We keep moulding shops running and build our own field equipment, at twenty machines a year.
For large presses we need a side-entry robot that unloads an injection moulding machine, four parts at a time.

1. It reaches 2,000 mm beyond the front of its own base, and covers that distance in 2.5 s at most, loaded.
2. It carries four parts of up to 2 kg each, in two pairs. The pairs sit on opposite mould faces, with their gripping surfaces 1,400 to 1,550 mm apart, depending on the mould. Within a pair, one part sits about 700 mm above the other.
3. While it enters, it stays 40 mm clear of each gripping surface.
4. Each part offers a smooth area of 300 by 160 mm, comes out at about 100 °C, and clings to the mould with up to 60 N.
5. Outside the press, each pair swings outward by 50 degrees and turns 80 degrees either way from upright. Each part also turns 80 degrees either way in its own plane.
6. It returns to the same pick point within 0.5 mm.
7. The gap between the tie bars is 1,150 mm high. Withdrawn, with its arms straight, the robot fits within 3,500 mm along the line of entry.
8. It bolts to two existing risers, 1,440 mm apart along the line of entry. Each has a flange 190 mm wide and 400 mm long, with six M16 bolts: two rows 150 mm apart, pitch 175 mm.
9. It weighs no more than 100 kg and uses no more than 500 W at work.
10. Our control cabinet stands beside it, runs eleven axes and supplies 230 V and 24 V. Air comes at 4 to 6 bar through G1/4.
11. At an emergency stop every axis holds and no part drops.
12. Our technicians can change any motor at the press with hand tools, with the base left on its risers.

## Design

**What the press asks of the machine**

The moving mass is about 76 kg loaded (estimate). Two clinging parts pull on one side with 2 × 60 = 120 N. They act 1.58 m from the shoulder, so they twist it with 189 Nm. A loaded arm also hangs on its guide with about 220 Nm (estimate). These moments size the structure more than the 8 kg payload does.

**Design decisions**

1. **One slide, two independent sides.** A single central arm would need crossheads reaching 700 to 775 mm to each side, and the pairs could not swing apart outside. I use one slide and two like sides. Each side spreads, swings at a shoulder, turns its pair and swivels each part: 1 + 2 × 5 = 11 axes. The left side is the right side turned half a turn, so both use the same pieces.

2. **A full-length slide.** A telescopic arm would shorten the base, but it adds a second guide and its play at the root of a long overhang. The length limit allows a 2,980 mm bed with a 2,000 mm stroke. Run in, the cross plate stands 270 mm beyond the bed, and the front cups 270 + 100 + 57 + 1,328 + 50 + 106 + 102 = 2,013 mm.

3. **Belts move it.** A 25 mm ball screw of 25 mm lead needs 2,400 rpm for 1 m/s. Over 2.5 m it whirls at about 1.57 × (5,100 m/s × 0.011 m / 2) / 2.5² = 7 Hz, or 420 rpm. Two 30 mm steel-cord belts have no such limit.
   - A 400 W servo with a 7:1 reducer gives 1.27 × 7 × 0.9 / 0.0239 = 335 N; I rate it at 320 N. At 150 mm a turn, 1 m/s is 2,800 rpm.
   - With the servo held to its rated force, an overrun brings 38 J of motion and 320 N × 0.05 m = 16 J of drive to a 60 J shock absorber. At the servo's 900 N peak it would bring 83 J, so the cabinet's servo amplifier is set to hold it to the rated force.

4. **A welded box carries the overhang.** The arms put about 890 Nm (estimate) on eight ball bushings, 145 and 215 mm from the carriage's middle. The outer ones take 890 × 0.215 / (4 × (0.145² + 0.215²)) = 0.71 kN, and about 0.1 kN of weight, against a rating of 3.9 kN. Boom sides of 3 mm sheet run to a 5 mm cross plate. An 80 × 120 × 3 mm tube behind the plate takes the arms' twist into both sides.

5. **Screws set the spread.** An air cylinder would stop at its ends, but the moulds differ by 150 mm. A 70 W motor on a 4 mm lead gives 2π × 0.22 / 0.004 × 0.9 = 311 N, against 120 N of cling. Each slider has 150 mm of travel on two size 15 rails, 48 mm apart. Weight puts 220 / 0.048 / 2 = 2.3 kN on a block, and cling, 1.64 m ahead of the push rod, adds 120 × 1.64 / 0.08 / 2 = 1.2 kN. The blocks are rated at 11.4 kN.

6. **The shoulder must not have play.** A planetary gear with 10 arc minutes of play would move the front cup, 1.64 m away, by 4.8 mm. I choose a flat 160:1 strain wave set, at one end of an arm hub that turns between two 6911 bearings.
   - The motor gives 0.6 × 160 × 0.7 = 67 Nm, enough to swing the arm but not to pull parts off.
   - The motor's brake is therefore shut during the pick, and holds 1.5 × 160 = 240 Nm. The gear's peak rating is 261 Nm.

7. **A slim arm, at the price of sag.** With two parts hung at its end, the 60 × 3 mm 6061 tube bends by 39 N × 1,328³ / (3 × 69,000 × 218,800) = 2.0 mm. They hang 0.19 m beyond it, which makes it about 3 mm. An 80 mm tube would bend 60% less but add 0.7 kg an arm, and mass is already over the limit.

8. **Turning a pair.** One part left alone on a pair gives 19.6 N × 0.40 m = 7.8 Nm, and the frame's own weight up to about 5 Nm more (estimate). A 50:1 gearmotor and a 2:1 spur pair give 0.21 × 100 × 0.72 = 15 Nm. The spur pair sets the motor beside the axis, so hoses and cables pass through an 18 mm bore in the output shaft.

9. **Gripping.** Each part gets three silicone bellows cups, because of the heat. Their 32 mm lips at 0.7 bar pull 3 × 804 mm² × 0.07 = 169 N. Slots let each cup move 6 mm either way. A 200:1 gearmotor gives each swivel 8 Nm; a part centred 150 mm off its axis needs 2.9 Nm.

10. **Stopping without dropping.** All eleven motors have spring brakes on supplies that the stop relay cuts. The gate of the press's fence gets a switch with two contacts, one in each channel of the relay, so opening the gate stops the machine too. The vacuum valves stay on a separate 24 V supply. Cables and air hose cross the slide in one chain of 100 mm radius, nine diameters of the thickest cable.

**Making twenty a year**

No dies or moulds: this volume would not use them.

- **Sheet, laser-cut and folded (5052):** bed, covers, brackets, frames. The 3 m bed is not milled; its guides are shimmed straight against a gauge. All cut edges are broken before painting, because they can cut hands.
- **Weldment:** carriage, boom and cross member. The carriage's underside and the rail seats are milled after welding, which pulls plates out of flat, but before the last seams join the cross member to the boom. Both have to be measured again after those seams, and the rails shimmed if they were pulled.
- **Milled 6061:** knuckles, hubs, clamps, gear cases, blocks. Both knuckle seats are bored in one pass through the open fork. Two dowels place each knuckle on its slider. With two round holes about one in eight would need fitting by hand (estimate), so the knuckle's second hole is a slot that points at the first.
- **Turned:** shafts and trunnions. On the frames' hollow shafts and the swivel shafts, both bearing seats are cut in one chucking.
- **Hobbed 42CrMo4:** the spur gears.
- **Bought:** guides, rails, bearings, belts, gears for the shoulder, motors, sensors and vacuum parts.

**Assembly and service**

1. Weld and coat the bed and boom; screw on riser adapters and guides; run the carriage on.
2. Fit shock absorbers, slide drive, belts, sockets, switches and chain.
3. Build the spread actuators' drives on the bench, bolt them to the cross plate and slide on their housings; fit boards and rails.
4. Run each slider with its shoulder on to the rails, then fit the outer stop.
5. Draw cable and hose into the arms; clamp and pin the arms; fit the frame drives and close the boxes.
6. Add frames, swivels and cups; close the boom.

For service, a swivel motor comes off with four screws, which also hold the swivel's housing, so the gripper must be supported meanwhile. The frame motor comes out with its gear case, whose bearing has to be drawn off the shaft. A spread motor needs its whole actuator off, because its coupling's screws are reached from the mounting side.

**Check against the brief**

| Need | Verdict |
|---|---|
| 2,000 mm reach | Met at the front cups: 2,013 mm; the middle of each three cups comes to 1,945 mm |
| 2.5 s | Met by calculation: 2 / 1 + 1 / 4.2 = 2.2 s |
| Four parts of 2 kg | **Missed:** grip and motor ratings suffice, but the motor boards run too hot at full load |
| Faces 1,400 to 1,550 mm apart | Met: cup lips reach 1,304 to 1,604 mm |
| Parts 700 mm apart | Met: 697 mm |
| 40 mm clear | Met: 48 mm at the narrowest mould |
| Smooth area | Met: cups cover 282 × 144 mm of the 300 × 160 mm at the slots' ends |
| 100 °C | Met for the cups: silicone stands about 200 °C. Cup marks to be tested |
| 60 N cling | Met: 169 N a part; 189 of 240 Nm at the shoulder |
| Swing and turns | Met: 60, 90 and 90 degrees, for 50, 80 and 80 |
| 0.5 mm return | To be tested. When load reverses, 0.04 mm of tooth play at 30 mm radius is 0.6 mm at a cup 477 mm out, before the gearmotors' own play. At the pick it doesn't reverse: about 4 kg hang 0.11 m ahead of the upright frame's axis, and their 4 × 9.81 × 0.11 = 4.3 Nm (estimate) always press the same tooth flanks together |
| 1,150 mm height | Met: 993 mm |
| 3,500 mm length | Met: about 3,070 mm without plugs |
| Risers | Met: adapters of 190 × 400 mm (244 mm across their ears), 1,440 mm apart, each with six M16 threads in rows 150 mm apart at 175 mm pitch |
| 100 kg | **Missed:** about 112 kg (estimate) |
| 500 W | To be tested over a real cycle |
| Cabinet and air | Met: eleven axes, 230 V and 24 V, G1/4 inlet for 4 to 6 bar. Open: the ten 24 V motors take up to 2 × 22 = 44 A at once; can your cabinet supply that? |
| Emergency stop | To be tested, both relay channels |
| Motor change | To be tested on the first machine |

Weak spots that I accept or still have to mend:

- The cups drop about 4 mm in all under load (estimate), so pick and release heights are taught separately.
- The motor boards run too hot at full load, and the axis board's current shunt lacks an amplifier. Both kinds of board need bridges with lower losses, and the shunt needs its amplifier; these have to be worked out, and their heat tested at full load. The new boards also measure their own temperature. If one gets too hot, the cabinet trips the stop relay, which cuts off all motors and shuts their brakes, but leaves the vacuum on.
- The belts lie open apart from a guard over the drive pulleys, so the machine needs the press's fence.
- Frames and swivels have play, and only weight takes it up at the pick. On a swivel that is just 0.6 kg × 9.81 × 0.03 m = 0.2 Nm (estimate), so its return has to be tested with the hoses on.
- I see no cheap way to take off 12 kg: may the machine weigh about 112 kg?

The model that follows doesn't have the new boards yet, and I can't release it until they are worked out and tested. The weight and the 24 V supply wait for your answers.

design.py (build123d, millimetres) builds the pieces and their assembly, and ends with product, the parts list, where each made piece names the folder of its shop programs. Part 1 of 4:

FILE: design.py
"""Eleven-axis side-entry robot that unloads an injection moulding machine, four parts at a time.

A belt slide carries a boom and a cross plate. On it two like sides (the left is the right turned
half a turn about the slide) each spread, swing at the shoulder, turn a bowed frame and swivel two suction clusters.
"""
import math
from collections import defaultdict, namedtuple
from contextlib import contextmanager

from build123d import *


X, Y, Z = Vector(1, 0, 0), Vector(0, 1, 0), Vector(0, 0, 1)
CUT = Mode.SUBTRACT
BOTH = (1, -1)

# ---- Pose
SPREAD = 532  # middle of the cross plate to each shoulder
SHOULDER_POSE = {"right": 1, "left": -3}  # outward from straight ahead
FRAME_POSE = {"right": -6, "left": 10}
SWIVEL_POSE = {"right upper": -18, "right lower": 6, "left upper": -2, "left lower": 40}
CROSS_Y = 1230  # the cross plate's face, behind the bed's front end

# ---- Ranges
STROKE_IN, STROKE_OUT = 1500, 500
OVERRUN = 10  # on to each shock absorber, whose 50 of stroke take 76 kg from 1 m/s with the servo still pulling: 54 J, 1.4 kN
SPREAD_MIN, SPREAD_MAX = 420, 570
SHOULDER_MIN, SHOULDER_MAX = -7, 62  # on to the buffers; it works from -5 to 60
FRAME_SWING = SWIVEL_SWING = 90

# ---- Fasteners, holes and bearings
PITCH = {3: 0.5, 4: 0.7, 5: 0.8, 6: 1, 8: 1.25, 16: 2}
CLEARANCE = {3: 3.4, 4: 4.5, 5: 5.5, 6: 6.6, 8: 9}
HEAD_D = {3: 5.5, 4: 7, 5: 8.5, 6: 10, 8: 13}
HEX_KEY = {3: 2.5, 4: 3, 5: 4, 6: 5, 8: 6}
G18, G18_PITCH, G14, G14_PITCH = 9.73, 0.907, 13.157, 1.337  # pipe threads G1/8 and G1/4, ISO 228
DRILL_POINT = 118
LEAD_IN = 0.5
K6, M7 = 0.01, -0.01  # bearing seats: on shafts, and in housings that stop the ring one way only
B608, B6002, B6804, B6806, B6911 = (8, 22, 7), (15, 32, 9), (20, 32, 7), (30, 42, 7), (55, 80, 13)  # bore, outside, width
WASHER_T, BRACKET_T, BRACKET_R = 1.6, 3, 4
BUSH_HOLE, WIDE_HOLE, BUSH_L = 22, 40, 11.5  # for rubber grommets, through which the plugs pass
SENSOR_L, SENSOR_GAP = 45, 1  # set by the thread and locked; it switches at 2 on any metal

# ---- Bed: measured from the middle of its top face's front edge
BED_Z = 258.4
BED_W, BED_FLANGE, BED_T, BED_R = 340, 62, 4, 6
BED_L = 2980
RIB_Y, RIB_H = 1490, 52  # the middle rib; one more stands under each stop block
ADAPTER_Y, ADAPTER, ADAPTER_EAR = (690, 2130), (190, 400, 20), 24
ADAPTER_BOLTS, ADAPTER_SCREWS = (150, 175), (132, 260)
END_W, END_H, END_FLANGE, END_SCREW = 260, 72, 50, (100, 35)
SOCKET_X, SOCKET_BACK, REGULATOR_X = (-110, -72, -34, 18, 58), 25, 105
SOCKETS = ("Sensor socket", "Encoder socket", "Power socket", "Bus socket", "Bus socket")
GUARD_Y, GUARD_T, EARTH_AT, LUG_T = (2780, 2970), 2, (-8, BED_L - END_SCREW[1]), 1
BED_TIE_Y, BED_TIE_Z, BED_TIE = range(250, 2750, 350), -36, (12.2, 32)
GUIDE_X, GUIDE_Y, GUIDE_L, GUIDE_D, GUIDE_Z = 110, 60, 2700, 25, 33
GUIDE_PITCH = 240
GUIDE_HOLE = 7  # in the bed, for M6: ISO 273 coarse
GUIDE_SCREW_Y = range(30, GUIDE_L, GUIDE_PITCH)
BUSHING_TOP, BUSHING_HOLES = 60, 40
BELT_X, BELT_W, BELT_T = 36, 30, 2.2
PULLEY_D, PULLEY_W, PULLEY_LEAD = 46.6, 38, 150  # HTD 5M, 30 teeth
PULLEY_Z = BUSHING_TOP - BELT_T - PULLEY_D / 2
PULLEY_IN, PULLEY_OUT = BELT_X - PULLEY_W / 2, BELT_X + PULLEY_W / 2
IDLER_Y, IDLER_D, IDLER_BLOCK_T, IDLER_SCREW_Y = 100, 12, 20, (-22, 12)
DRIVE_Y, BEARING_X, BEARING_BLOCK_T, FOOT_SCREW = 2830, PULLEY_OUT + 3, 14, 28
MOUNT_X, MOUNT_T, SHAFT_END, COUPLING_X = 130, 15, 100, 78
REDUCER_L, REDUCER_PCD, SERVO_L, SERVO_PCD, SLIDE_RATIO = 75, 52, 150, 70, 7
SERVO_PLUGS = (80, 130)
STOP, STOP_SCREWS, STRIKER, STRIKER_SCREW = (36, 60, 42), (24, 44), (20, 60, 48), 20
ABSORBER_D, ABSORBER_Z, ABSORBER_L, ABSORBER_STROKE, ABSORBER_CAP, ABSORBER_PROUD = 20, 24, 106, 50, 15, 20
SWITCH_X, SWITCH_TAB, SWITCH_TOP, SWITCH_L, SWITCH_SCREW = -195, 45, 77, 70, (9, -42)
FLAG_L, TRIP = 60, 2  # the flag reaches a limit switch this far beyond the stroke
SWITCH_Y = (105, 675, 105 + STROKE_IN + STROKE_OUT + FLAG_L + 2 * TRIP)  # front limit, home
CHAIN_X, CHAIN_Y, CHAIN_LOOP = 170, 1110, 1950  # its one plane, its fixed end, and the middle of its loop
CHAIN_W, CHAIN_H, CHAIN_R, CHAIN_TONGUE, CHAIN_SCREW = 44, 28, 100, (40, 3), (16, -26)
TROUGH_W, TROUGH_H, TROUGH_T, TROUGH_Y, TROUGH_STUD_Y = 51, 20, 1.5, (-45, 1140), range(280, 1140, 275)  # from the chain's fixed end

# ---- Carriage and cross member: measured from the middle of the cross plate's face
AXIS_Z = 225  # above the bed
CARRIAGE_Y, CARRIAGE, CARRIAGE_SKIM = 720, (280, 520, 7), 1  # its underside is milled flat after welding
BUSHING_Y, CLAMP_HOLES = (145, 215), (40, 80)
BOOM_W, BOOM_L, BOOM_T, ROOF_T, ROOF_FLANGE = 240, 900, 3, 1.5, 36
BOOM_IN, BOOM_TOP = BOOM_W / 2 - ROOF_T - BOOM_T, 138
ROOF_SCREW_Y, ROOF_SCREW_Z = range(45, BOOM_L, 135), 122
BULKHEAD_Y, FLOOR_T, HAND_HOLE, HAND_HOLE_Y = (470, 894), 2, (120, 130), (235, 600, 790)
BOOM_BOARD, FUSE_BOX_X, FUSE_BOX, FUSE_BOX_HOLES = (42, 93), 82, (40, 64, 28), 78  # on the front bulkhead
FLAG_Y = SWITCH_Y[0] + FLAG_L / 2 + TRIP + STROKE_IN - CROSS_Y
FLAG_Z, FLAG_SCREW = SWITCH_TOP + 2 - AXIS_Z, (10, 32)
ANCHOR_Y, ANCHOR_SCREW, TEE_Y = 380, (12, -28), 440
CROSS_T, CROSS_H = 5, 145
CROSS_EDGE = [(BOOM_W / 2, CROSS_H), (380, 112), (500, 80), (600, 48), (662, 46)]
BEAM_H, BEAM_DEEP, BEAM_WALL, BEAM_L = 80, 120, 3, 1306
PASS_X = 45  # cable holes in the middle of the cross plate
DUCT_X, DUCT, DUCT_RIBS, DUCT_WALL = 198, (186, 36, 25), 9, 2
SHIELD, SHIELD_HOLES, STANDOFF_L = (200, 118, 2), (178, 102), 70
RAIL_X, RAIL_Z, RAIL_L, RAIL_W, RAIL_H, RAIL_PITCH = 495, 24, 320, 15, 15, 60  # two size 15 profile rails a side, ISO 12090
PAD_W, PAD_T, PAD_RIB = 72, 6, 2
BLOCK_L, BLOCK_W, BLOCK_H, BLOCK_X, BLOCK_HOLES = 61, 34, 24, 40, (26, 26)
SLIDER_Y = PAD_T + BLOCK_H
SPREAD_STOP = (14, 30, 8)

# ---- Spread actuator: stations along its axis, from the middle of the cross plate
ACT, ACT_WALL, ACT_R, ACT_Z = 75, 2, 4, 100
TAIL_END, TAIL, HOUSING, THRUST, THRUST_END, NOSE, NOSE_END = -160, -110, -100, 85, 145, 368, 388
THRUST_L, NOSE_L = THRUST_END - THRUST, NOSE_END - NOSE
SPIGOT, SPIGOT_T, SPIGOT_HOLES = ACT - 2 * ACT_WALL - 0.5, 5, 56
ACT_SCREW, THRUST_SCREW, TAIL_SCREW, TAIL_LUG = 28, 104, -142, 43
SPREAD_SENSOR, RIVET_NUT = 215, (11, 12, 1.5)  # the home sensor sees the rod's inner end
SPREAD_MOTOR_L, SPREAD_MOTOR_PCD, SPREAD_PILOT, BALL_LEAD, BALL_SCREW_END = 145, 32, 18, 4, 263
COUPLING_Z, COUPLING_L, MOTOR_PLUG = 6, 26, 14
ROD_D, ROD_L, ROD_PIN, ROD_FORK, CLEVIS_D, CLEVIS_GROOVE = 32, 250, 14, 44, 10, 9.6

# ---- Shoulder: measured from the middle of its axis
SLIDER_T = 12
SLIDER_EDGE = [(-88, -70), (-50, -100), (30, -100), (88, -30), (88, 30), (25, 117), (-22, 117), (-22, 58), (-88, 58)]
KNUCKLE_R, KNUCKLE_BACK, KNUCKLE_WALL, KNUCKLE_H, KNUCKLE_GAP, FORK_R = 55, 58, 12, 57, 40, 9
CHEEK_Z = (KNUCKLE_H + KNUCKLE_GAP) / 2
KNUCKLE_SCREWS, KNUCKLE_DOWEL, CAP_D, CAP_PCD, TAB_SCREW_Y = (84, 2 * CHEEK_Z), 28, 98, 90, (12, 30)
KNUCKLE_SLOT = (6.05, 7)  # width and depth, for the second dowel
SHOULDER_Y = SLIDER_Y + SLIDER_T + KNUCKLE_BACK
HUB_R, HUB_H, HUB_BORE, HUB_NECK, HUB_FACE, HUB_FILLET = 28, 38, 25, 39, 57, 8.5
WING_T, BUFFER_X, BUFFER_D, BUFFER_L = 20, 72, 30, 20
MARK_Z, MARK_PROUD = 27, 6  # a dowel stands proud of the hub, as the home sensor's mark
SHOULDER_SENSOR_X = HUB_R + MARK_PROUD + SENSOR_GAP
RING_IN, TRUNNION_END, SHIM_T = 41, 60, 0.5
RING_OUT = RING_IN + B6911[2]
WAVE_D, WAVE_L, WAVE_PCD, SPLINE_T, FLEX_D, FLEX_BOSS, FLEX_PCD, SHOULDER_RATIO = 110, 22, 100, 10, 81, (30, 52, 3), 41, 160  # flat strain wave set, size 32
FLAT_MOTOR_D, FLAT_MOTOR_L, FLAT_FLANGE, BRAKE_D, BRAKE_L = 90, 32, 6, 68, 16

# ---- Arm and box
ARM_D, ARM_WALL, ARM_L, ARM_HOLE = 60, 3, 1328, 90
ARM_SEAT = ARM_D + 0.2  # the clamps' bore takes drawn tube at its upper limit, EN 754-7
CLAMP_W, CLAMP_L, CLAMP_BASE, COLLAR_D, CLAMP_EAR, PINCH_X = 2 * HUB_H, 51, 10, 72, (60, 30), 51.5
CLAMP_SLIT, CROSS_SLIT = 4, 2  # the long slit lets the ears close on tube at its lower limit
CLAMP_SCREWS, CLAMP_DOWEL, ARM_PIN_Z = 60, (18, 32), 32
DOWEL_DEEP, DOWEL_SLOT, DOWEL_FLOAT, DOWEL_LEAD_IN = 6.5, 4.05, 0.5, 0.4  # one dowel places the clamp by a hole, the other clocks it by a slot
RELIEF_D, RELIEF_ANGLE, RELIEF_Z = 8, 45, 17  # the cross slit ends in a hole to each side of the long slit
BOX_W, BOX_H, COVER_T, PLATE_T = 132, 140, 1.5, 10
BOX_IN = BOX_H / 2 - COVER_T
FRAME_AXIS = 50  # ahead of the box's back
CORNER_SCREW_X, COVER_SCREW = (-50, 0, 50), 45
MOTOR_CAP, MOTOR_CAP_H, MOTOR_CAP_Y, MOTOR_CAP_HOLES = 76, 34, 15, (62, 56)
BOX_BOARD = (-20, 41)

# ---- Frame drive: x up, y forward, z outward from the drive plate's inner face
MODULE, WHEEL_TEETH, PINION_TEETH, BACKLASH = 1.5, 40, 20, 0.02
GEAR_CENTRES = MODULE * (WHEEL_TEETH + PINION_TEETH) / 2
CASE_H, CASE_ROOM, WHEEL_FACE, PINION_W, PINION_Z, PINION_GROOVE = 28, 18, (4, 16), 11.5, -14.5, 11.5
CASE_SCREWS, CASE_DOWELS = [(27, 28), (-27, 28), (28, -30), (-28, -30)], [(26, 56), (-26, 56)]
CASE_DOWEL_HOLE, CASE_DOWEL_ZONE = 4.02, 0.02  # the case's slip holes, and the position of the dowel holes in case and plate
GEARMOTOR_D, GEARMOTOR_SHAFT, FRAME_MOTOR_L, FRAME_MOTOR_PCD, FRAME_PILOT = 42, 12, 118, 35, 25
SMALL_KEYWAY, WHEEL_KEYWAY = (4, 7.8), (8, 18.3)  # DIN 6885: width, and floor from the axis
HOLLOW_BORE, STOP_PIN_R = 18, 52
EJECTOR_AT, EJECTOR, EJECTOR_HOLES = (53, 48), (20, 52, 50), 64
PULLEY_KEY, STUB_KEY, WHEEL_KEY = (5, 5, 28, 3), (6, 6, 18, 3.5), (8, 7, 14, 4)  # DIN 6885 A: width, height, length, depth in the shaft

# ---- Bowed frame
FRAME_Z, FRAME_T, FRAME_R, FRAME_W, FRAME_HUB, FRAME_PCD, FLANGE_T = 42, 8, 12, 50, 68, 48, 10
LIMB_ROOT, LIMB_L, LIMB_W, LIMB_TIP, SWEEP = 120, 252, 72, 58, 25
BOW, BOW_ANGLE, BOW_START = 40, 15, 30
BOW_RUN = BOW / math.tan(math.radians(BOW_ANGLE))
FRAME_BAR_L, FRAME_BAR_SCREW = 260, 100
TERMINAL, TERMINAL_X, TERMINAL_HOLES = (44, 40, 28), 100, 56
TIE_AT, TIE_W = (-50, 26), 4.8
FRAME_SENSOR_Z = FRAME_Z + FRAME_T - 30 - SENSOR_GAP  # faces the end of the frame's stop pin
LIMB_RIB = (136, 12, 5)
LIMB_PLUG, LIMB_PLUG_HOLES = (26, 36, 18), 48

# ---- Swivel and cluster: z outward from the limb's inner face
SWIVEL_D, SWIVEL_H, SWIVEL_PCD, SWIVEL_HOLE, SWIVEL_BEARING_Z = 62, 30, 52, 40, (4, 21)
SWIVEL_SENSOR_R, SWIVEL_PIN_R, SWIVEL_PIN_IN, WAVE_H = 41, 26, 8.5, 1
CLUSTER_Z, CLUSTER_T, CLUSTER_PCD, CLUSTER_FLANGE = 38, 5, 31, 7
CLUSTER_L, CLUSTER_W, BRANCH_L, BRANCH_W, GUSSET = 296, 46, 126, 56, 18
CUP_X, CUP_Y, CUP_D, CUP_H, CUP_Z, STEM_D, STEM_BACK, STEM_SLOT = 117, 102, 36, 28, 28, 14, 9, 12
MANIFOLD, MANIFOLD_Y, MANIFOLD_SCREW = (52, 28, 20), 56, (18, -11)
ELBOW_H, LONG_ELBOW_H, ELBOW_L, FITTING_L, HOSE_D = 12, 21, 17, 14, 6

# ---- Boards
BOARD, BOARD_HOLES, BOARD_GAP = (80, 50, 1.6), (72, 42), 6
PLUGS = {"Axis board": {"in": (-22, 18), "motor": (19, -19.5), "home": (24, 21)},
         "Box board": {"in": (-22, 18), "out": (-3, 18), "home": (24, 21), "frame": (23, -20.5), "swivel": (3, -20.5), "vacuum": (-23, -20.5)}}
PLUG_PIECES = {"in": "Bus connector", "out": "Bus connector", "motor": "Motor connector"}
PLUG_PITCH, PLUG_H = 3, 17.6


# ================================================================ Patterns, holes and sections

Drilling = namedtuple("Drilling", "kind at along d depth blind pitch sink counterbore screw", defaults=(False, 0, 0, None, 0))


def at(origin, z=Z, x=None):
    """A place whose z points along z."""
    return Location(Plane(origin, x_dir=x or (Y if abs(z.X) > 0.9 else X), z_dir=z))


def grid(wide, long, z=0, x=0, y=0):
    return [(x + i * wide / 2, y + j * long / 2, z) for i in BOTH for j in BOTH]


def circle_of(count, pcd, z=0, start=45, y=0):
    turns = [math.radians(start + 360 * k / count) for k in range(count)]
    return [(pcd / 2 * math.cos(a), y + pcd / 2 * math.sin(a), z) for a in turns]


def plain(points, along, d, depth, blind=False):
    return [Drilling("drill", Vector(p), along, d, depth, blind) for p in points]


def clear(points, along, m, depth, counterbore=0, sunk=False):
    """Clearance holes for screws of size m, entered from the side of the head."""
    recess = (math.ceil(HEAD_D[m] + 1), counterbore) if counterbore else None
    return [Drilling("drill", Vector(p), along, CLEARANCE[m], depth, sink=2.24 * m * sunk, counterbore=recess, screw=m) for p in points]


def tapped(points, along, m, depth, blind=False, pitch=0):
    return [Drilling("tap", Vector(p), along, m, depth, blind, pitch or PITCH[m]) for p in points]


def reamed(points, along, d, depth, blind=False, tight=False):
    """H7 with a lead-in; a tight one grips an m6 dowel."""
    return [Drilling("ream", Vector(p), along, d - tight * (0.02 if d < 8 else 0.03), depth, blind, sink=d + 0.8) for p in points]


def seat(point, along, d, depth, blind=False):
    """A bored seat, H7, with a lead-in."""
    return [Drilling("bore", Vector(point), along, d, depth, blind, sink=d + 2 * LEAD_IN)]


def pilot(hole):
    """Diameter and full depth of the drill that goes first."""
    if hole.kind == "tap":
        return round(hole.d - hole.pitch + 0.01, 1), hole.depth + 3 * hole.pitch * hole.blind
    if hole.kind == "ream":
        return round(hole.d) - (0.2 if hole.d > 6 else 0.1), hole.depth + hole.blind
    return hole.d, hole.depth


def point_length(d):
    return d / 2 / math.tan(math.radians(DRILL_POINT / 2))


def half_section(profile):
    """The sketch of a round piece from (diameter, z) corners."""
    return Face(Wire.make_polygon([(d / 2, 0, z) for d, z in profile]))


def drill(holes):
    """Cuts holes into the part being built."""
    cutters = []
    for h in holes:
        rim = [(h.d, 0)]
        if h.sink:
            rim = [(h.sink, 0), (h.d, (h.sink - h.d) / 2)]
        if h.counterbore:
            rim = [(h.counterbore[0], 0), h.counterbore, (h.d, h.counterbore[1])]
        floor = [(0, h.depth)]
        if h.blind and h.kind != "bore":
            d, depth = pilot(h)
            floor = [(d, h.depth), (d, depth)] * (d < h.d) + [(0, depth + point_length(d))]
        cutters.append(at(h.at, h.along) * Solid.revolve(half_section([(0, 0), *rim, (h.d, h.depth), *floor]), 360, Axis.Z))
    add(cutters, mode=CUT)


def boss(d, z0, z1, mode=Mode.ADD, x=0, y=0):
    with Locations((x, y, (z0 + z1) / 2)):
        Cylinder(d / 2, abs(z1 - z0), mode=mode)


def pad(xs, ys, zs, mode=Mode.ADD):
    with Locations(tuple(sum(s) / 2 for s in (xs, ys, zs))):
        Box(*(abs(b - a) for a, b in (xs, ys, zs)), mode=mode)


def hexagon(flats, z0, z1, mode=Mode.ADD):
    extrude(Face(Wire.make_polygon(circle_of(6, flats / math.cos(math.pi / 6), z0, 0))), z1 - z0, dir=Z, mode=mode)


def ring_profile(bore, outside, z0, z1, edge=0.3):
    return [(bore + 2 * edge, z0), (outside - 2 * edge, z0), (outside, z0 + edge), (outside, z1 - edge),
            (outside - 2 * edge, z1), (bore + 2 * edge, z1), (bore, z1 - edge), (bore, z0 + edge)]


def strip(corners, t, r):
    """The section of bent sheet: the metal lies to the left of the corners; r is the inner radius."""
    near = [Vector(c) for c in corners]
    ways = [(b - a).normalized() for a, b in zip(near, near[1:])]
    left = [Z.cross(w) for w in ways]
    far = [c + (a + b) * (t / (1 + a.dot(b))) for c, a, b in zip(near, [left[0], *left], [*left, left[-1]])]
    face = Face(Wire.make_polygon(near + far[::-1]))
    for k in range(1, len(near) - 1):
        inner, outer = (far[k], near[k]) if ways[k - 1].cross(ways[k]).Z > 0 else (near[k], far[k])
        for corner, radius in ((inner, r), (outer, r + t)):
            face = face.fillet_2d(radius, [face.vertices().sort_by_distance(corner)[0]])
    return face


def key_seat(key, shaft_d, z):
    """The sketch of a round-ended keyway, on its floor, on the +x side of a shaft."""
    width, _, length, depth = key
    with BuildSketch(Plane((shaft_d / 2 - depth, 0, z), x_dir=Z, z_dir=X)) as sketch:
        SlotOverall(length, width)
    return sketch.sketch


def gear_outline(teeth):
    """Involute spur teeth, 20 degrees, the first on +x."""
    pitch_r, pressure = MODULE * teeth / 2, math.radians(20)
    base_r, tip_r, root_r = pitch_r * math.cos(pressure), pitch_r + MODULE, pitch_r - 1.25 * MODULE
    involute = lambda a: math.tan(a) - a
    half = lambda r: (math.pi * MODULE / 2 - BACKLASH) / (2 * pitch_r) + involute(pressure) - involute(math.acos(min(base_r / r, 1)))
    polar = lambda r, a: Vector(r * math.cos(a), r * math.sin(a))
    foot = 0.3 * MODULE
    radii = [root_r + foot + (tip_r - root_r - foot) * k / 5 for k in range(6)]
    toe, step, edges = half(radii[0]) + 0.7 * foot / root_r, 2 * math.pi / teeth, []
    for a in (k * step for k in range(teeth)):
        up, down = ([polar(r, a + s * half(r)) for r in radii] for s in (-1, 1))
        edges += [Edge.make_line(polar(root_r, a - toe), up[0]), Edge.make_spline(up), Edge.make_three_point_arc(up[-1], polar(tip_r, a), down[-1]),
                  Edge.make_spline(down[::-1]), Edge.make_line(down[0], polar(root_r, a + toe)), Edge.make_line(polar(root_r, a + toe), polar(root_r, a + step - toe))]
    return Face(Wire(edges))


def nearest(sketch, points):
    return [sketch.vertices().sort_by_distance(p)[0] for p in points]


def spot(place, point=(0, 0, 0)):
    return (place * Pos(*point)).position


def aim(place, way):
    return spot(place, way) - place.position


# ================================================================ Bed and slide

ABSORBER_Y = [CROSS_Y + CARRIAGE_Y + travel + s * STRIKER[1] / 2 for s, travel in ((-1, -STROKE_IN - OVERRUN), (1, STROKE_OUT + OVERRUN))]
STOP_Y = [y - s * (ABSORBER_CAP + ABSORBER_STROKE + ABSORBER_PROUD + STOP[1] / 2) for s, y in zip(BOTH, ABSORBER_Y)]
IDLER_SCREW_X = PULLEY_OUT + IDLER_BLOCK_T / 2
BED_GUIDE = [h._replace(d=GUIDE_HOLE) for h in clear([(s * GUIDE_X, GUIDE_Y + y, -BED_T) for s in BOTH for y in GUIDE_SCREW_Y], Z, 6, BED_T)]
BED_ADAPTER = clear([p for y in ADAPTER_Y for p in grid(*ADAPTER_SCREWS, y=y)], -Z, 8, BED_T)
BED_ENDS = clear([(s * END_SCREW[0], y, -BED_T) for s in BOTH for y in (END_SCREW[1], BED_L - END_SCREW[1])], Z, 6, BED_T)
BED_STOPS = clear([p for y in STOP_Y for p in grid(*STOP_SCREWS, -BED_T, y=y)], Z, 6, BED_T)
BED_DRIVE = clear(grid(2 * BEARING_X + BEARING_BLOCK_T, 2 * FOOT_SCREW, -BED_T, y=DRIVE_Y)
                  + [(-MOUNT_X - MOUNT_T / 2, DRIVE_Y + s * FOOT_SCREW, -BED_T) for s in BOTH], Z, 6, BED_T)
BED_SLOTS = clear([(s * IDLER_SCREW_X, IDLER_Y + y, -BED_T) for s in BOTH for y in IDLER_SCREW_Y], Z, 6, BED_T)
BED_SWITCHES = clear([(-BED_W / 2, y + s * SWITCH_SCREW[0], SWITCH_SCREW[1]) for y in SWITCH_Y for s in BOTH], X, 5, BED_T)
BED_EARTH = clear([(*EARTH_AT, -BED_T)], Z, 6, BED_T)
BED_TIES = [(s, y) for s in BOTH for y in BED_TIE_Y if s < 0 or y > CHAIN_Y]
BED_TIE_HOLES = [h for s, y in BED_TIES for h in plain([(s * BED_W / 2, y, BED_TIE_Z + k * (BED_TIE[1] / 2 + 2)) for k in BOTH], X * -s, 5.5, BED_T)]
BED_STUDS = clear([(CHAIN_X - CHAIN_SCREW[0], CHAIN_Y + y, 0) for y in TROUGH_STUD_Y], -Z, 4, BED_T)
BED_TROUGH = BED_STUDS + clear([(CHAIN_X - CHAIN_SCREW[0], CHAIN_Y + CHAIN_SCREW[1], 0)], -Z, 5, BED_T)


def make_bed():
    w = BED_W / 2
    with BuildPart() as part:
        extrude(Plane.XZ * strip([(w, -BED_FLANGE), (w, 0), (-w, 0), (-w, -BED_FLANGE)], BED_T, BED_R), BED_L, dir=Y)
        with BuildSketch():  # slots for tensioning the belts
            with Locations([(h.at.X, h.at.Y) for h in BED_SLOTS]):
                SlotCenterToCenter(8, CLEARANCE[6], rotation=90)
        extrude(amount=-BED_T, mode=CUT)
        drill(BED_GUIDE + BED_ADAPTER + BED_ENDS + BED_STOPS + BED_DRIVE + BED_SWITCHES + BED_EARTH + BED_TIE_HOLES + BED_TROUGH)
    return part.part


def make_bed_rib():
    with BuildPart() as part:
        with BuildSketch() as plan:
            Rectangle(BED_W - 2 * BED_T, RIB_H, align=(Align.CENTER, Align.MAX))
            chamfer(plan.vertices().group_by(Axis.Y)[-1], BED_R + 3)
        extrude(amount=BED_T)
    return part.part


# Mates with the flange of a take-out robot's riser, 400 x 190 with six M16 on 175 x 150; the robot works behind the press's fence.
ADAPTER_GUIDE = clear(grid(2 * GUIDE_X, GUIDE_PITCH), Z, 6, ADAPTER[2])
ADAPTER_HOLES = (tapped([(s * ADAPTER_BOLTS[0] / 2, k * ADAPTER_BOLTS[1], ADAPTER[2]) for s in BOTH for k in (-1, 0, 1)], -Z, 16, ADAPTER[2])
                 + tapped(grid(*ADAPTER_SCREWS, ADAPTER[2]), -Z, 8, ADAPTER[2]) + ADAPTER_GUIDE)


def make_press_adapter():
    with BuildPart() as part:
        with BuildSketch():
            RectangleRounded(*ADAPTER[:2], 12)
            with GridLocations(0, GUIDE_PITCH, 1, 2):  # ears, to which the guides are screwed through the bed
                SlotCenterToCenter(2 * GUIDE_X, ADAPTER_EAR)
            RectangleRounded(108, 364, 16, mode=CUT)
        extrude(amount=ADAPTER[2])
        drill(ADAPTER_HOLES)
    return part.part


END_SECTION = [(END_FLANGE, END_H), (0, END_H), (0, 0), (END_FLANGE, 0)]
END_FEET = clear([(s * END_SCREW[0], END_SCREW[1], 0) for s in BOTH], Z, 6, BED_T)
END_TENSION = clear([(s * IDLER_SCREW_X, 0, PULLEY_Z) for s in BOTH], Y, 6, BED_T)
REAR_PORTS = plain([(-x, 0, END_H / 2) for x in (*SOCKET_X, REGULATOR_X)], Y, 20.5, BED_T)
REAR_EARTH = clear([(-EARTH_AT[0], END_SCREW[1], 0)], Z, 6, BED_T)
REAR_TAPS = tapped([(s * 50, END_SCREW[1], END_H) for s in BOTH], -Z, 4, BED_T)


def make_end_plate(holes=END_TENSION):
    with BuildPart() as part:
        extrude(Plane.YZ * strip(END_SECTION, BED_T, BED_R), END_W / 2, both=True)
        drill(END_FEET + holes)
    return part.part


def make_rear_plate():
    return make_end_plate(REAR_PORTS + REAR_EARTH + REAR_TAPS)


GUARD_SCREWS = [h._replace(d=5) for h in clear([(h.at.X, BED_L - h.at.Y, GUARD_T) for h in REAR_TAPS]
                                               + [(s * (BEARING_X + BEARING_BLOCK_T / 2), DRIVE_Y, GUARD_T) for s in BOTH], -Z, 4, GUARD_T)]


def make_drive_guard():
    with BuildPart() as part:
        pad((-END_W / 2, END_W / 2), GUARD_Y, (0, GUARD_T))
        fillet(part.edges().filter_by(Axis.Z), 8)
        drill(GUARD_SCREWS)
    return part.part


PEDESTAL = [(-38, -PULLEY_Z), (38, -PULLEY_Z), (38, -8), (16, END_H - PULLEY_Z), (-16, END_H - PULLEY_Z), (-38, -8)]
BEARING_BLOCK_HOLES = (seat((0, 0, 0), Z, B6002[1] + M7, B6002[2], True) + plain([(0, 0, 0)], Z, 25, BEARING_BLOCK_T)
                       + tapped([(s * FOOT_SCREW, -PULLEY_Z, BEARING_BLOCK_T / 2) for s in BOTH], Y, 6, 14, True)
                       + tapped([(0, END_H - PULLEY_Z, BEARING_BLOCK_T / 2)], -Y, 4, 9, True))


def make_bearing_block():
    with BuildPart() as part:
        with BuildSketch() as plan:
            Polygon(*PEDESTAL, align=None)
            fillet(plan.vertices(), 2)
        extrude(amount=BEARING_BLOCK_T)
        drill(BEARING_BLOCK_HOLES)
    return part.part


MOUNT_SCREWS = clear(circle_of(4, REDUCER_PCD), Z, 5, MOUNT_T)
MOUNT_HOLES = MOUNT_SCREWS + seat((0, 0, MOUNT_T), -Z, 40, MOUNT_T) + tapped([(s * FOOT_SCREW, -PULLEY_Z, MOUNT_T / 2) for s in BOTH], Y, 6, 14, True)


def make_reducer_mount():
    with BuildPart() as part:
        with BuildSketch() as plan:
            Rectangle(76, 2 * PULLEY_Z)
            fillet(plan.vertices().group_by(Axis.Y)[-1], 16)
        extrude(amount=MOUNT_T)
        drill(MOUNT_HOLES)
    return part.part


def stepped(*steps, edge=LEAD_IN):
    """The outside of a shaft from z, diameter, z, diameter, ..., z, with both ends chamfered; a bore has a negative edge."""
    zs, ds = steps[::2], steps[1::2]
    corners = [(d, z) for d, a, b in zip(ds, zs, zs[1:]) for z in (a, b)]
    return [(ds[0] - 2 * edge, zs[0]), (ds[0], zs[0] + abs(edge)), *corners[1:-1], (ds[-1], zs[-1] - abs(edge)), (ds[-1] - 2 * edge, zs[-1])]


def closed(outside, inside=None):
    """The half section between an outside and an inside, both given by rising z."""
    return half_section(outside + (inside or [(0, outside[0][1]), (0, outside[-1][1])])[::-1])


DRIVE_SHAFT = stepped(-SHAFT_END, B6002[0] + K6, -PULLEY_IN, 20, PULLEY_IN, B6002[0] + K6, BEARING_X + B6002[2] + 1)


def make_drive_shaft():
    with BuildPart() as part:
        revolve(closed(DRIVE_SHAFT), Axis.Z)
        for s in BOTH:
            extrude(key_seat(PULLEY_KEY, B6002[0], s * BELT_X), PULLEY_KEY[1], mode=CUT)
    return part.part


IDLER_AXLE = stepped(-PULLEY_OUT - IDLER_BLOCK_T, IDLER_D - 0.03, -PULLEY_IN, 16, PULLEY_IN, IDLER_D - 0.03, PULLEY_OUT + IDLER_BLOCK_T)


def make_idler_axle():
    with BuildPart() as part:
        revolve(closed(IDLER_AXLE), Axis.Z)
    return part.part


IDLER_NOSE, IDLER_TOP = -38, 14
IDLER_SET_SCREW = tapped([(0, IDLER_TOP, IDLER_BLOCK_T / 2)], -Y, 5, IDLER_TOP - 5)
IDLER_BLOCK_HOLES = (reamed([(0, 0, IDLER_BLOCK_T)], -Z, IDLER_D, IDLER_BLOCK_T) + IDLER_SET_SCREW
                     + tapped([(y, -PULLEY_Z, IDLER_BLOCK_T / 2) for y in IDLER_SCREW_Y], Y, 6, 14, True)
                     + tapped([(IDLER_NOSE, 0, IDLER_BLOCK_T / 2)], X, 6, 24, True))


def make_idler_block():
    with BuildPart() as part:
        pad((IDLER_NOSE, 22), (-PULLEY_Z, IDLER_TOP), (0, IDLER_BLOCK_T))
        fillet(part.edges().filter_by(Axis.Z), 2)
        drill(IDLER_BLOCK_HOLES)
    return part.part


STOP_HOLES = tapped(grid(*STOP_SCREWS), Z, 6, 14, True) + plain([(0, STOP[1] / 2, ABSORBER_Z)], -Y, ABSORBER_D + 0.5, STOP[1])


def make_stop_block():
    with BuildPart() as part:
        Box(*STOP, align=(Align.CENTER, Align.CENTER, Align.MIN))
        fillet(part.edges().filter_by(Axis.Y).group_by(Axis.Z)[-1], 8)
        drill(STOP_HOLES)
    return part.part


STRIKER_TAPS = tapped([(0, s * STRIKER_SCREW, 0) for s in BOTH], -Z, 6, 15, True)


def make_striker():
    with BuildPart() as part:
        Box(*STRIKER, align=(Align.CENTER, Align.CENTER, Align.MAX))
        fillet(part.edges().filter_by(Axis.Y).group_by(Axis.Z)[0], 6)
        drill(STRIKER_TAPS)
    return part.part


SWITCH_REACH = SWITCH_X + BED_W / 2
SWITCH_BRACKET_SCREWS = clear([(-BRACKET_T, s * SWITCH_SCREW[0], SWITCH_SCREW[1]) for s in BOTH], X, 5, BRACKET_T)


def make_switch_bracket():
    with BuildPart() as part:
        extrude(Plane.XZ * strip([(0, SWITCH_SCREW[1] - 12), (0, SWITCH_TAB), (SWITCH_REACH - 16, SWITCH_TAB)], BRACKET_T, BRACKET_R), 18, both=True)
        drill(SWITCH_BRACKET_SCREWS + plain([(SWITCH_REACH, 0, SWITCH_TAB)], -Z, 12.5, BRACKET_T))
    return part.part


FLAG_SCREWS = clear([(-BRACKET_T, s * FLAG_SCREW[0], FLAG_SCREW[1]) for s in BOTH], X, 5, BRACKET_T)


def make_switch_flag():
    with BuildPart() as part:
        extrude(Plane.XZ * strip([(SWITCH_X + BOOM_IN + BOOM_T - 10, 0), (0, 0), (0, FLAG_SCREW[1] + 10)], BRACKET_T, BRACKET_R), FLAG_L / 2, both=True)
        drill(FLAG_SCREWS)
    return part.part


def chain_screws(z, x=0):
    return clear([(x + s * CHAIN_SCREW[0], CHAIN_SCREW[1], z) for s in BOTH], -Z, 5, BRACKET_T)


TROUGH_STUDS = plain([(-CHAIN_SCREW[0], y, TROUGH_T) for y in TROUGH_STUD_Y], -Z, 4, TROUGH_T)


def make_chain_trough():
    w = TROUGH_W / 2
    with BuildPart() as part:
        extrude(Plane.XZ.offset(-TROUGH_Y[0]) * strip([(-w, TROUGH_H), (-w, 0), (w, 0), (w, TROUGH_H)], TROUGH_T, TROUGH_T), TROUGH_Y[1] - TROUGH_Y[0], dir=Y)
        drill(TROUGH_STUDS + chain_screws(TROUGH_T))
    return part.part


ANCHOR_REACH, ANCHOR_Z = CHAIN_X - BOOM_IN - BOOM_T, TROUGH_T + 2 * CHAIN_R - AXIS_Z
ANCHOR_SCREWS = clear([(BRACKET_T, CHAIN_SCREW[1] + s * ANCHOR_SCREW[0], ANCHOR_SCREW[1]) for s in BOTH], -X, 5, BRACKET_T)


def make_chain_anchor():
    """A shelf on the boom, straight above the trough, for the chain's moving end."""
    section = strip([(ANCHOR_REACH + TROUGH_W / 2, 0), (0, 0), (0, ANCHOR_SCREW[1] - 10)], BRACKET_T, BRACKET_R)
    with BuildPart() as part:
        extrude(Plane.XZ.offset(-CHAIN_SCREW[1]) * section, -CHAIN_SCREW[1], both=True)
        drill(ANCHOR_SCREWS + chain_screws(0, ANCHOR_REACH))
    return part.part


# ================================================================ Carriage, boom and cross member: one welded box

BUSHINGS = [(x, y) for along in BUSHING_Y for x, y, _ in grid(2 * GUIDE_X, 2 * along)]  # in pairs: the loaded arms put 890 Nm on them
CARRIAGE_BUSHINGS = clear([p for x, y in BUSHINGS for p in grid(BUSHING_HOLES, BUSHING_HOLES, CARRIAGE[2], x, y)], -Z, 6, CARRIAGE[2])
CARRIAGE_STRIKER = clear([(0, s * STRIKER_SCREW, CARRIAGE[2]) for s in BOTH], -Z, 6, CARRIAGE[2])
CARRIAGE_CLAMPS = clear([p for s in BOTH for p in grid(*CLAMP_HOLES, CARRIAGE[2], s * BELT_X)], -Z, 5, CARRIAGE[2])
CARRIAGE_HOLES = CARRIAGE_BUSHINGS + CARRIAGE_STRIKER + CARRIAGE_CLAMPS


def make_carriage():
    with BuildPart() as part:
        with BuildSketch():
            RectangleRounded(*CARRIAGE[:2], 6)
            with GridLocations(0, 290, 1, 2):
                RectangleRounded(150, 160, 25, mode=CUT)
        extrude(amount=CARRIAGE[2])
        drill(CARRIAGE_HOLES)
    return part.part


BOOM_FOOT = BUSHING_TOP + CARRIAGE[2] - AXIS_Z
BOOM_SIDE_TAPS = tapped([(y, ROOF_SCREW_Z, BOOM_T) for y in ROOF_SCREW_Y], -Z, 4, BOOM_T)
BOOM_SIDE_HOLES = clear([(FLAG_Y + s * FLAG_SCREW[0], FLAG_Z + FLAG_SCREW[1], 0) for s in BOTH]
                        + [(ANCHOR_Y + h.at.Y, ANCHOR_Z + h.at.Z, 0) for h in ANCHOR_SCREWS], Z, 5, BOOM_T)


def make_boom_side():
    front, back = (CARRIAGE_Y + s * (CARRIAGE[1] / 2 - 6) for s in (-1, 1))
    low = -BOOM_TOP - FLOOR_T - 4
    with BuildPart() as part:
        with BuildSketch():
            Polygon((CROSS_T, low), (front - 20, low), (front, BOOM_FOOT), (back, BOOM_FOOT), (back, BOOM_FOOT + 30),
                    (BOOM_L + 2, BOOM_TOP), (CROSS_T, BOOM_TOP), align=None)
            with Locations((CROSS_T, 0)):  # the cross beam is welded into this notch
                Rectangle(2 * BEAM_DEEP, BEAM_H + 0.4, mode=CUT)
            with Locations([(y, 0) for y in HAND_HOLE_Y]):
                RectangleRounded(*HAND_HOLE, 45, mode=CUT)
        extrude(amount=BOOM_T)
        drill(BOOM_SIDE_TAPS + BOOM_SIDE_HOLES)
    return part.part


def both_sides(points, z=CROSS_T):
    return [(s * x, s * y, z) for s in BOTH for x, y in points]


BULKHEAD_TAPS = (tapped([p for x, y, _ in grid(2 * BOOM_BOARD[0], 2 * BOOM_BOARD[1]) for p in grid(*BOARD_HOLES, BOOM_T, x, y)], -Z, 3, BOOM_T)
                 + tapped(grid(2 * FUSE_BOX_X, FUSE_BOX_HOLES, BOOM_T), -Z, 4, BOOM_T))


def make_bulkhead(window=(100, 110), holes=BULKHEAD_TAPS):
    """Keeps the boom square over the carriage."""
    with BuildPart() as part:
        with BuildSketch() as plan:
            Polygon((-BOOM_IN, BOOM_FOOT), (BOOM_IN, BOOM_FOOT), (BOOM_IN, BOOM_TOP), (-BOOM_IN, BOOM_TOP), align=None)
            chamfer(plan.vertices().group_by(Axis.Y)[0], 6)
            RectangleRounded(*window, 45, mode=CUT)
        extrude(amount=BOOM_T)
        if holes:
            drill(holes)
    return part.part


def make_rear_bulkhead():
    return make_bulkhead((130, 170), ())


def make_boom_floor():
    with BuildPart() as part:
        with BuildSketch():
            Polygon((-BOOM_IN, CROSS_T), (BOOM_IN, CROSS_T), (BOOM_IN, BULKHEAD_Y[0]), (-BOOM_IN, BULKHEAD_Y[0]), align=None)
            with Locations((0, 130), (0, 310)):
                RectangleRounded(*HAND_HOLE, 45, mode=CUT)
        extrude(amount=FLOOR_T)
        drill(clear([(0, TEE_Y, 0)], Z, 4, FLOOR_T))
    return part.part


ROOF_HOLES = [h._replace(d=5) for s in BOTH for h in clear([(s * BOOM_W / 2, y, ROOF_SCREW_Z - CROSS_H) for y in ROOF_SCREW_Y], X * -s, 4, ROOF_T)]


def make_boom_roof():
    w = BOOM_W / 2
    with BuildPart() as part:
        extrude(Plane.XZ.offset(-BOOM_L) * strip([(w, -ROOF_FLANGE), (w, 0), (-w, 0), (-w, -ROOF_FLANGE)], ROOF_T, ROOF_T), BOOM_L - CROSS_T - 0.5, dir=-Y)
        drill(ROOF_HOLES)
    return part.part


RAIL_SCREW_X = range(-5 * RAIL_PITCH // 2, RAIL_L // 2, RAIL_PITCH)
SPREAD_STOP_X = [end - RAIL_X + s * (BLOCK_X + BLOCK_L / 2 + SPREAD_STOP[0] / 2) for s, end in ((-1, SPREAD_MIN), (1, SPREAD_MAX))]
PAD_HOLES = (tapped([(x, s * RAIL_Z, PAD_T) for s in BOTH for x in RAIL_SCREW_X], -Z, 4, PAD_T)
             + tapped([(x, 0, PAD_T + PAD_RIB) for x in SPREAD_STOP_X], -Z, 6, PAD_T + PAD_RIB))


def make_rail_pad():
    """Milled after welding: two seats, and between them the rib that both rails lie against. An arm's 220 Nm is 2.3 kN on each block."""
    with BuildPart() as part:
        pad((-RAIL_L / 2, RAIL_L / 2), (-PAD_W / 2, PAD_W / 2), (0, PAD_T))
        pad((-RAIL_L / 2, RAIL_L / 2), (RAIL_W / 2 - RAIL_Z, RAIL_Z - RAIL_W / 2), (PAD_T, PAD_T + PAD_RIB))
        drill(PAD_HOLES)
    return part.part


SPREAD_STOP_SCREW = clear([(0, 0, SPREAD_STOP[2])], -Z, 6, SPREAD_STOP[2])


def make_spread_stop():
    with BuildPart() as part:
        with BuildSketch():
            RectangleRounded(*SPREAD_STOP[:2], 2)
        extrude(amount=SPREAD_STOP[2])
        drill(SPREAD_STOP_SCREW)
    return part.part


ACT_FEET = [(THRUST_SCREW, ACT_Z + s * ACT_SCREW) for s in BOTH] + [(NOSE + NOSE_L / 2, ACT_Z - ACT_SCREW), (TAIL_SCREW, ACT_Z)]
DUCT_PITCH = (DUCT[0] - 10) / (DUCT_RIBS - 1)
DUCT_SCREWS = clear([(s * 2.5 * DUCT_PITCH, 0, DUCT_WALL) for s in BOTH], -Z, 4, DUCT_WALL)
DUCT_FEET = [(DUCT_X + h.at.X, 0) for h in DUCT_SCREWS]
CROSS_PASSES = plain(both_sides([(PASS_X, 0)]), -Z, WIDE_HOLE, CROSS_T)
CROSS_RUN_OUTS = [hole for h in PAD_HOLES for hole in plain(both_sides([(RAIL_X + h.at.X, h.at.Y)]), -Z, h.d + 1.5, CROSS_T)]  # for the pads' taps
CROSS_HOLES = (clear(both_sides(ACT_FEET), -Z, 5, CROSS_T) + tapped(grid(*SHIELD_HOLES, CROSS_T), -Z, 5, CROSS_T) + tapped(both_sides(DUCT_FEET), -Z, 4, CROSS_T))


def make_cross_plate():
    half = [(x, -y) for x, y in CROSS_EDGE] + CROSS_EDGE[::-1]
    with BuildPart() as part:
        with BuildSketch() as plan:
            Polygon(*half, *[(-x, -y) for x, y in half], align=None)
            fillet(plan.vertices(), 5)
        extrude(amount=CROSS_T)
        drill(CROSS_HOLES + CROSS_PASSES + CROSS_RUN_OUTS)
    return part.part


SHIELD_SCREWS = clear(grid(*SHIELD_HOLES, SHIELD[2]), -Z, 5, SHIELD[2])


def make_cable_shield():
    with BuildPart() as part:
        with BuildSketch():
            RectangleRounded(*SHIELD[:2], 6)
        extrude(amount=SHIELD[2])
        drill(SHIELD_SCREWS)
    return part.part


BEAM_HOLES = plain(both_sides([(PASS_X, 0)], BEAM_DEEP / 2), -Z, WIDE_HOLE, BEAM_DEEP) + plain(both_sides(DUCT_FEET, BEAM_DEEP / 2), -Z, 5.5, BEAM_WALL)


def make_cross_beam():
    """Takes the twist that the long arms put on the rails into the boom's sides."""
    with BuildPart() as part:
        with BuildSketch(Plane.YZ):
            Rectangle(BEAM_H, BEAM_DEEP)
            Rectangle(BEAM_H - 2 * BEAM_WALL, BEAM_DEEP - 2 * BEAM_WALL, mode=CUT)
        extrude(amount=BEAM_L / 2, both=True)
        drill(BEAM_HOLES)
    return part.part


def make_beam_cap():
    with BuildPart() as part:
        with BuildSketch():
            Rectangle(BEAM_H - BEAM_WALL, BEAM_DEEP - BEAM_WALL)
        extrude(amount=BEAM_WALL)
    return part.part


# ================================================================ Spread actuator (z along the rod, y away from the cross plate)

def foot_screws(z):
    """Wide holes let the caps close up on the sawn housings, and the rod line up with the rail."""
    return [h._replace(d=6) for h in clear([(s * ACT_SCREW, ACT / 2, z) for s in BOTH], -Y, 5, ACT, counterbore=12)]


THRUST_FEET = foot_screws(THRUST_SCREW - THRUST)
COUPLING_ROOM = THRUST_L - 2 * B608[2] - 4
THRUST_HOLES = (THRUST_FEET + seat((0, 0, THRUST_L), -Z, B608[1], 2 * B608[2], True) + plain([(0, 0, THRUST_L)], -Z, 18, THRUST_L - COUPLING_ROOM)
                + tapped(grid(SPIGOT_HOLES, SPIGOT_HOLES), Z, 4, 9, True) + tapped(grid(SPIGOT_HOLES, SPIGOT_HOLES, THRUST_L), -Z, 4, 9, True)
                + plain([(6, -ACT / 2, z) for z in (COUPLING_Z + 5, COUPLING_Z + COUPLING_L - 5)], Y, 6, 12))  # the last two let a key reach the coupling's hubs


def make_thrust_block():
    with BuildPart() as part:
        with BuildSketch():
            RectangleRounded(ACT, ACT, ACT_R)
        extrude(amount=THRUST_L)
        with BuildSketch():
            RectangleRounded(44, 60, 10)
        extrude(amount=COUPLING_ROOM, mode=CUT)
        drill(THRUST_HOLES)
    return part.part


SPIGOT_SCREWS = clear(grid(SPIGOT_HOLES, SPIGOT_HOLES, SPIGOT_T), -Z, 4, SPIGOT_T)
SPIGOT_MOTOR_SCREWS = clear(circle_of(4, SPREAD_MOTOR_PCD), Z, 4, SPIGOT_T)

SPIGOT_PLATE_HOLES = SPIGOT_SCREWS + SPIGOT_MOTOR_SCREWS + reamed([(0, 0, SPIGOT_T)], -Z, SPREAD_PILOT, SPIGOT_T)


def make_spigot_plate():
    """Centres a housing on the thrust block; the rear one carries the motor, the front one keeps the bearings in."""
    with BuildPart() as part:
        with BuildSketch():
            RectangleRounded(SPIGOT, SPIGOT, ACT_R)
        extrude(amount=SPIGOT_T)
        drill(SPIGOT_PLATE_HOLES)
    return part.part


SPREAD_PLUG = THRUST - SPIGOT_T - SPREAD_MOTOR_L - MOTOR_PLUG / 2  # fingers reach it before the tail cap goes on
MOTOR_HOUSING_HOLES = plain([(-ACT / 2, 0, SPREAD_PLUG - HOUSING)], X, BUSH_HOLE, ACT_WALL)
ROD_HOUSING_HOLES = plain([(-ACT / 2, 0, SPREAD_SENSOR - THRUST_END)], X, RIVET_NUT[0], ACT_WALL)


def make_rod_housing(length=NOSE - THRUST_END, holes=ROD_HOUSING_HOLES):
    with BuildPart() as part:
        with BuildSketch():
            RectangleRounded(ACT, ACT, ACT_R)
            RectangleRounded(ACT - 2 * ACT_WALL, ACT - 2 * ACT_WALL, ACT_R - ACT_WALL, mode=CUT)
        extrude(amount=length)
        drill(holes)
    return part.part


def make_motor_housing():
    return make_rod_housing(THRUST - HOUSING, MOTOR_HOUSING_HOLES)


NOSE_FEET = foot_screws(NOSE_L / 2)[1:]
NOSE_HOLES = NOSE_FEET + seat((0, 0, NOSE_L), -Z, ROD_D + 4, NOSE_L + SPIGOT_T)


def make_nose_cap():
    with BuildPart() as part:
        with BuildSketch():
            RectangleRounded(ACT, ACT, ACT_R)
        extrude(amount=NOSE_L)
        with BuildSketch():
            RectangleRounded(SPIGOT, SPIGOT, ACT_R)
        extrude(amount=-SPIGOT_T)
        drill(NOSE_HOLES)
    return part.part


TAIL_FOOT = [h._replace(d=6) for h in clear([(0, TAIL_LUG - ACT / 2, TAIL_SCREW - HOUSING)], -Y, 5, TAIL_LUG)]


def make_tail_cap():
    with BuildPart() as part:
        with BuildSketch():
            RectangleRounded(ACT, ACT, ACT_R)
        extrude(amount=TAIL - HOUSING)
        with BuildSketch():
            RectangleRounded(SPIGOT, SPIGOT, ACT_R)
        extrude(amount=SPIGOT_T)
        with BuildSketch():  # the lug that stands on the cross plate
            with Locations((0, (TAIL_LUG - ACT) / 2)):
                RectangleRounded(38, TAIL_LUG, ACT_R)
        extrude(amount=TAIL_END - HOUSING)
        with BuildSketch(Plane.XY.offset(SPIGOT_T)):
            RectangleRounded(SPIGOT - 8, SPIGOT - 8, 10)
        extrude(amount=-10, mode=CUT)
        drill(TAIL_FOOT)
    return part.part


ROD = stepped(0, ROD_D, ROD_L, edge=1)
ROD_THREAD, ROD_BORE = tapped([(0, 0, 0)], Z, 20, 13, pitch=1), plain([(0, 0, 0)], Z, 19, 168, True)
ROD_EYE = [h._replace(sink=0) for h in reamed([(0, ROD_D / 2, ROD_L - ROD_PIN)], -Y, CLEVIS_D, ROD_D)]
FORK_Y, FORK_W = SLIDER_Y + SLIDER_T / 2 - ACT / 2, SLIDER_T + 1.2


def make_push_rod():
    with BuildPart() as part:
        revolve(closed(ROD), Axis.Z)
        with BuildSketch(Plane.YZ):
            with Locations((FORK_Y, ROD_L)):
                SlotOverall(2 * ROD_FORK, FORK_W, rotation=90)
        extrude(amount=ROD_D, both=True, mode=CUT)
        drill(ROD_BORE)
        drill(ROD_THREAD + ROD_EYE)
    return part.part


# ================================================================ Slider and shoulder

BLOCKS = grid(2 * BLOCK_X, 2 * RAIL_Z, -BLOCK_H)
SLIDER_BLOCKS = clear([p for x, y, _ in BLOCKS for p in grid(*BLOCK_HOLES, SLIDER_T, x, y)], -Z, 4, SLIDER_T, counterbore=5)
SLIDER_KNUCKLE = clear(grid(*KNUCKLE_SCREWS), Z, 6, SLIDER_T)
SLIDER_DOWELS = reamed([(0, s * KNUCKLE_DOWEL, SLIDER_T) for s in BOTH], -Z, 6, SLIDER_T, tight=True)
SLIDER_BUFFERS = tapped([(s * BUFFER_X, 0, SLIDER_T) for s in (-1, 1)], -Z, 8, SLIDER_T)
SLIDER_HOLES = SLIDER_BLOCKS + SLIDER_KNUCKLE + SLIDER_DOWELS + SLIDER_BUFFERS + reamed([(0, ACT_Z, SLIDER_T)], -Z, CLEVIS_D, SLIDER_T)


def make_slider():
    with BuildPart() as part:
        with BuildSketch() as plan:
            Polygon(*SLIDER_EDGE, align=None)
            fillet(plan.vertices(), 9)
        extrude(amount=SLIDER_T)
        drill(SLIDER_HOLES)
    return part.part


def wave_bolts(z):
    return circle_of(12, WAVE_PCD, z, 0)


def flex_bolts(z, count=10):
    return circle_of(count, FLEX_PCD, z, 0)


KNUCKLE_HOLES = (seat((0, 0, KNUCKLE_H), -Z, B6911[1] + M7, 2 * KNUCKLE_H) + seat((0, 0, -KNUCKLE_H), Z, B6911[1] + M7, KNUCKLE_H - KNUCKLE_GAP)
                 + tapped(circle_of(4, CAP_PCD, KNUCKLE_H, 0), -Z, 4, 9, True) + tapped(wave_bolts(-KNUCKLE_H), Z, 4, 10, True)
                 + tapped([(x, KNUCKLE_BACK, z) for x, z, _ in grid(*KNUCKLE_SCREWS)], -Y, 6, 15, True)
                 + reamed([(0, KNUCKLE_BACK, KNUCKLE_DOWEL)], -Y, 6, 7, True)
                 + tapped([(-KNUCKLE_R, y, CHEEK_Z) for y in TAB_SCREW_Y], X, 4, 10, True))


def make_knuckle():
    with BuildPart() as part:
        with BuildSketch():
            Circle(KNUCKLE_R)
            Rectangle(2 * KNUCKLE_R, KNUCKLE_BACK, align=(Align.CENTER, Align.MIN))
        extrude(amount=KNUCKLE_H, both=True)
        with BuildSketch(Plane.YZ):  # the fork
            with Locations((KNUCKLE_BACK - KNUCKLE_WALL, 0)):
                RectangleRounded(3 * KNUCKLE_R, 2 * KNUCKLE_GAP, FORK_R, align=(Align.MAX, Align.CENTER))
        extrude(amount=KNUCKLE_R, both=True, mode=CUT)
        with BuildSketch(Plane.XZ.offset(-KNUCKLE_BACK)):  # the second dowel's slot points at the first
            with Locations((0, -KNUCKLE_DOWEL)):
                SlotCenterToCenter(2 * DOWEL_FLOAT, KNUCKLE_SLOT[0], rotation=90)
        extrude(amount=KNUCKLE_SLOT[1], mode=CUT)
        drill(KNUCKLE_HOLES[:1])
        drill(KNUCKLE_HOLES[1:])
    return part.part


TAB_SCREWS = clear([(-y, CHEEK_Z, BRACKET_T) for y in TAB_SCREW_Y], -Z, 4, BRACKET_T)
TAB_THREAD = tapped([(0, MARK_Z, BRACKET_T)], -Z, 8, BRACKET_T, pitch=1)


def make_sensor_tab():
    back, low, top = -TAB_SCREW_Y[1] - 8, MARK_Z - 10, KNUCKLE_H - 1
    with BuildPart() as part:
        with BuildSketch() as plan:
            Polygon((11, low), (11, top), (back, top), (back, KNUCKLE_GAP), (-11, low), align=None)
            fillet(plan.vertices(), 4)
        extrude(amount=BRACKET_T)
        drill(TAB_SCREWS + TAB_THREAD)
    return part.part


def groove(d, z0, z1):
    return half_section([(d, z0), (d + 6, z0), (d + 6, z1), (d, z1)])


TRUNNION = (stepped(HUB_H - 4, HUB_BORE - 0.02, HUB_H, 62, RING_IN, B6911[0] + K6, RING_OUT, B6911[0] - 0.5, TRUNNION_END, FLEX_BOSS[0] - 0.02, TRUNNION_END + 2.5),
            stepped(HUB_H - 4, 18, TRUNNION_END + 2.5, edge=-LEAD_IN))
TRUNNION_HOLES = clear(flex_bolts(TRUNNION_END), -Z, 6, TRUNNION_END - HUB_H)


def make_trunnion():
    """One is screwed to each end of the hub; ten M6 clamp the flexspline to the lower one, and carry 300 Nm by friction."""
    with BuildPart() as part:
        revolve(closed(*TRUNNION), Axis.Z)
        drill(TRUNNION_HOLES)
    return part.part


CAP_SPIGOT, CAP_T, CAP_ROOM, CAP_TOP, RING_LAND = RING_OUT - KNUCKLE_H, 4, 10, 12.5, 73
CAP_NOSE = CAP_SPIGOT + SHIM_T
BEARING_CAP = (stepped(CAP_NOSE, B6911[1] - 0.06, 0, CAP_D, CAP_T, 64, CAP_TOP),
               [(RING_LAND + 1, CAP_NOSE), (RING_LAND, CAP_NOSE + LEAD_IN), (RING_LAND, 0), (58, 0), (58, CAP_ROOM), (0, CAP_ROOM), (0, CAP_TOP)])
CAP_SCREWS = clear(circle_of(4, CAP_PCD, CAP_T, 0), -Z, 4, CAP_T)


def make_bearing_cap():
    with BuildPart() as part:
        revolve(closed(*BEARING_CAP), Axis.Z)
        drill(CAP_SCREWS)
    return part.part


SPLINE_Z, RIM, RIM_D = TRUNNION_END + WAVE_L - SPLINE_T - KNUCKLE_H, 3, WAVE_D + 4
GEAR_HOUSING = (stepped(CAP_SPIGOT, B6911[1] - 0.03, 0, RIM_D, SPLINE_Z + RIM),
                stepped(CAP_SPIGOT, RING_LAND, 2, FLEX_D + 5, SPLINE_Z, WAVE_D + 0.03, SPLINE_Z + RIM, edge=-LEAD_IN))
GEAR_HOUSING_HOLES = clear(wave_bolts(0), Z, 4, SPLINE_Z)


def make_gear_housing():
    """Backs the lower bearing, and centres the circular spline on its bore."""
    with BuildPart() as part:
        revolve(closed(*GEAR_HOUSING), Axis.Z)
        drill(GEAR_HOUSING_HOLES)
    return part.part


CLAMP_DOWELS = both_sides([CLAMP_DOWEL], 0)
HUB_MARK = reamed([(-HUB_R, 0, MARK_Z)], X, 8, 16 - MARK_PROUD, True, tight=True)
HUB_EYE = reamed([(0, 0, HUB_H)], -Z, HUB_BORE, 2 * HUB_H) + reamed([(0, 0, -HUB_H)], Z, HUB_BORE, 1)
HUB_HOLES = (HUB_MARK + tapped(flex_bolts(HUB_H, 5), -Z, 6, 15, True) + tapped(flex_bolts(-HUB_H), Z, 6, 17, True)
             + tapped([(x, -HUB_FACE, z) for x, z, _ in grid(CLAMP_SCREWS, CLAMP_SCREWS)], Y, 6, 12, True)
             + reamed([(x, -HUB_FACE, z) for x, z, _ in CLAMP_DOWELS], Y, 4, 6, True, tight=True))
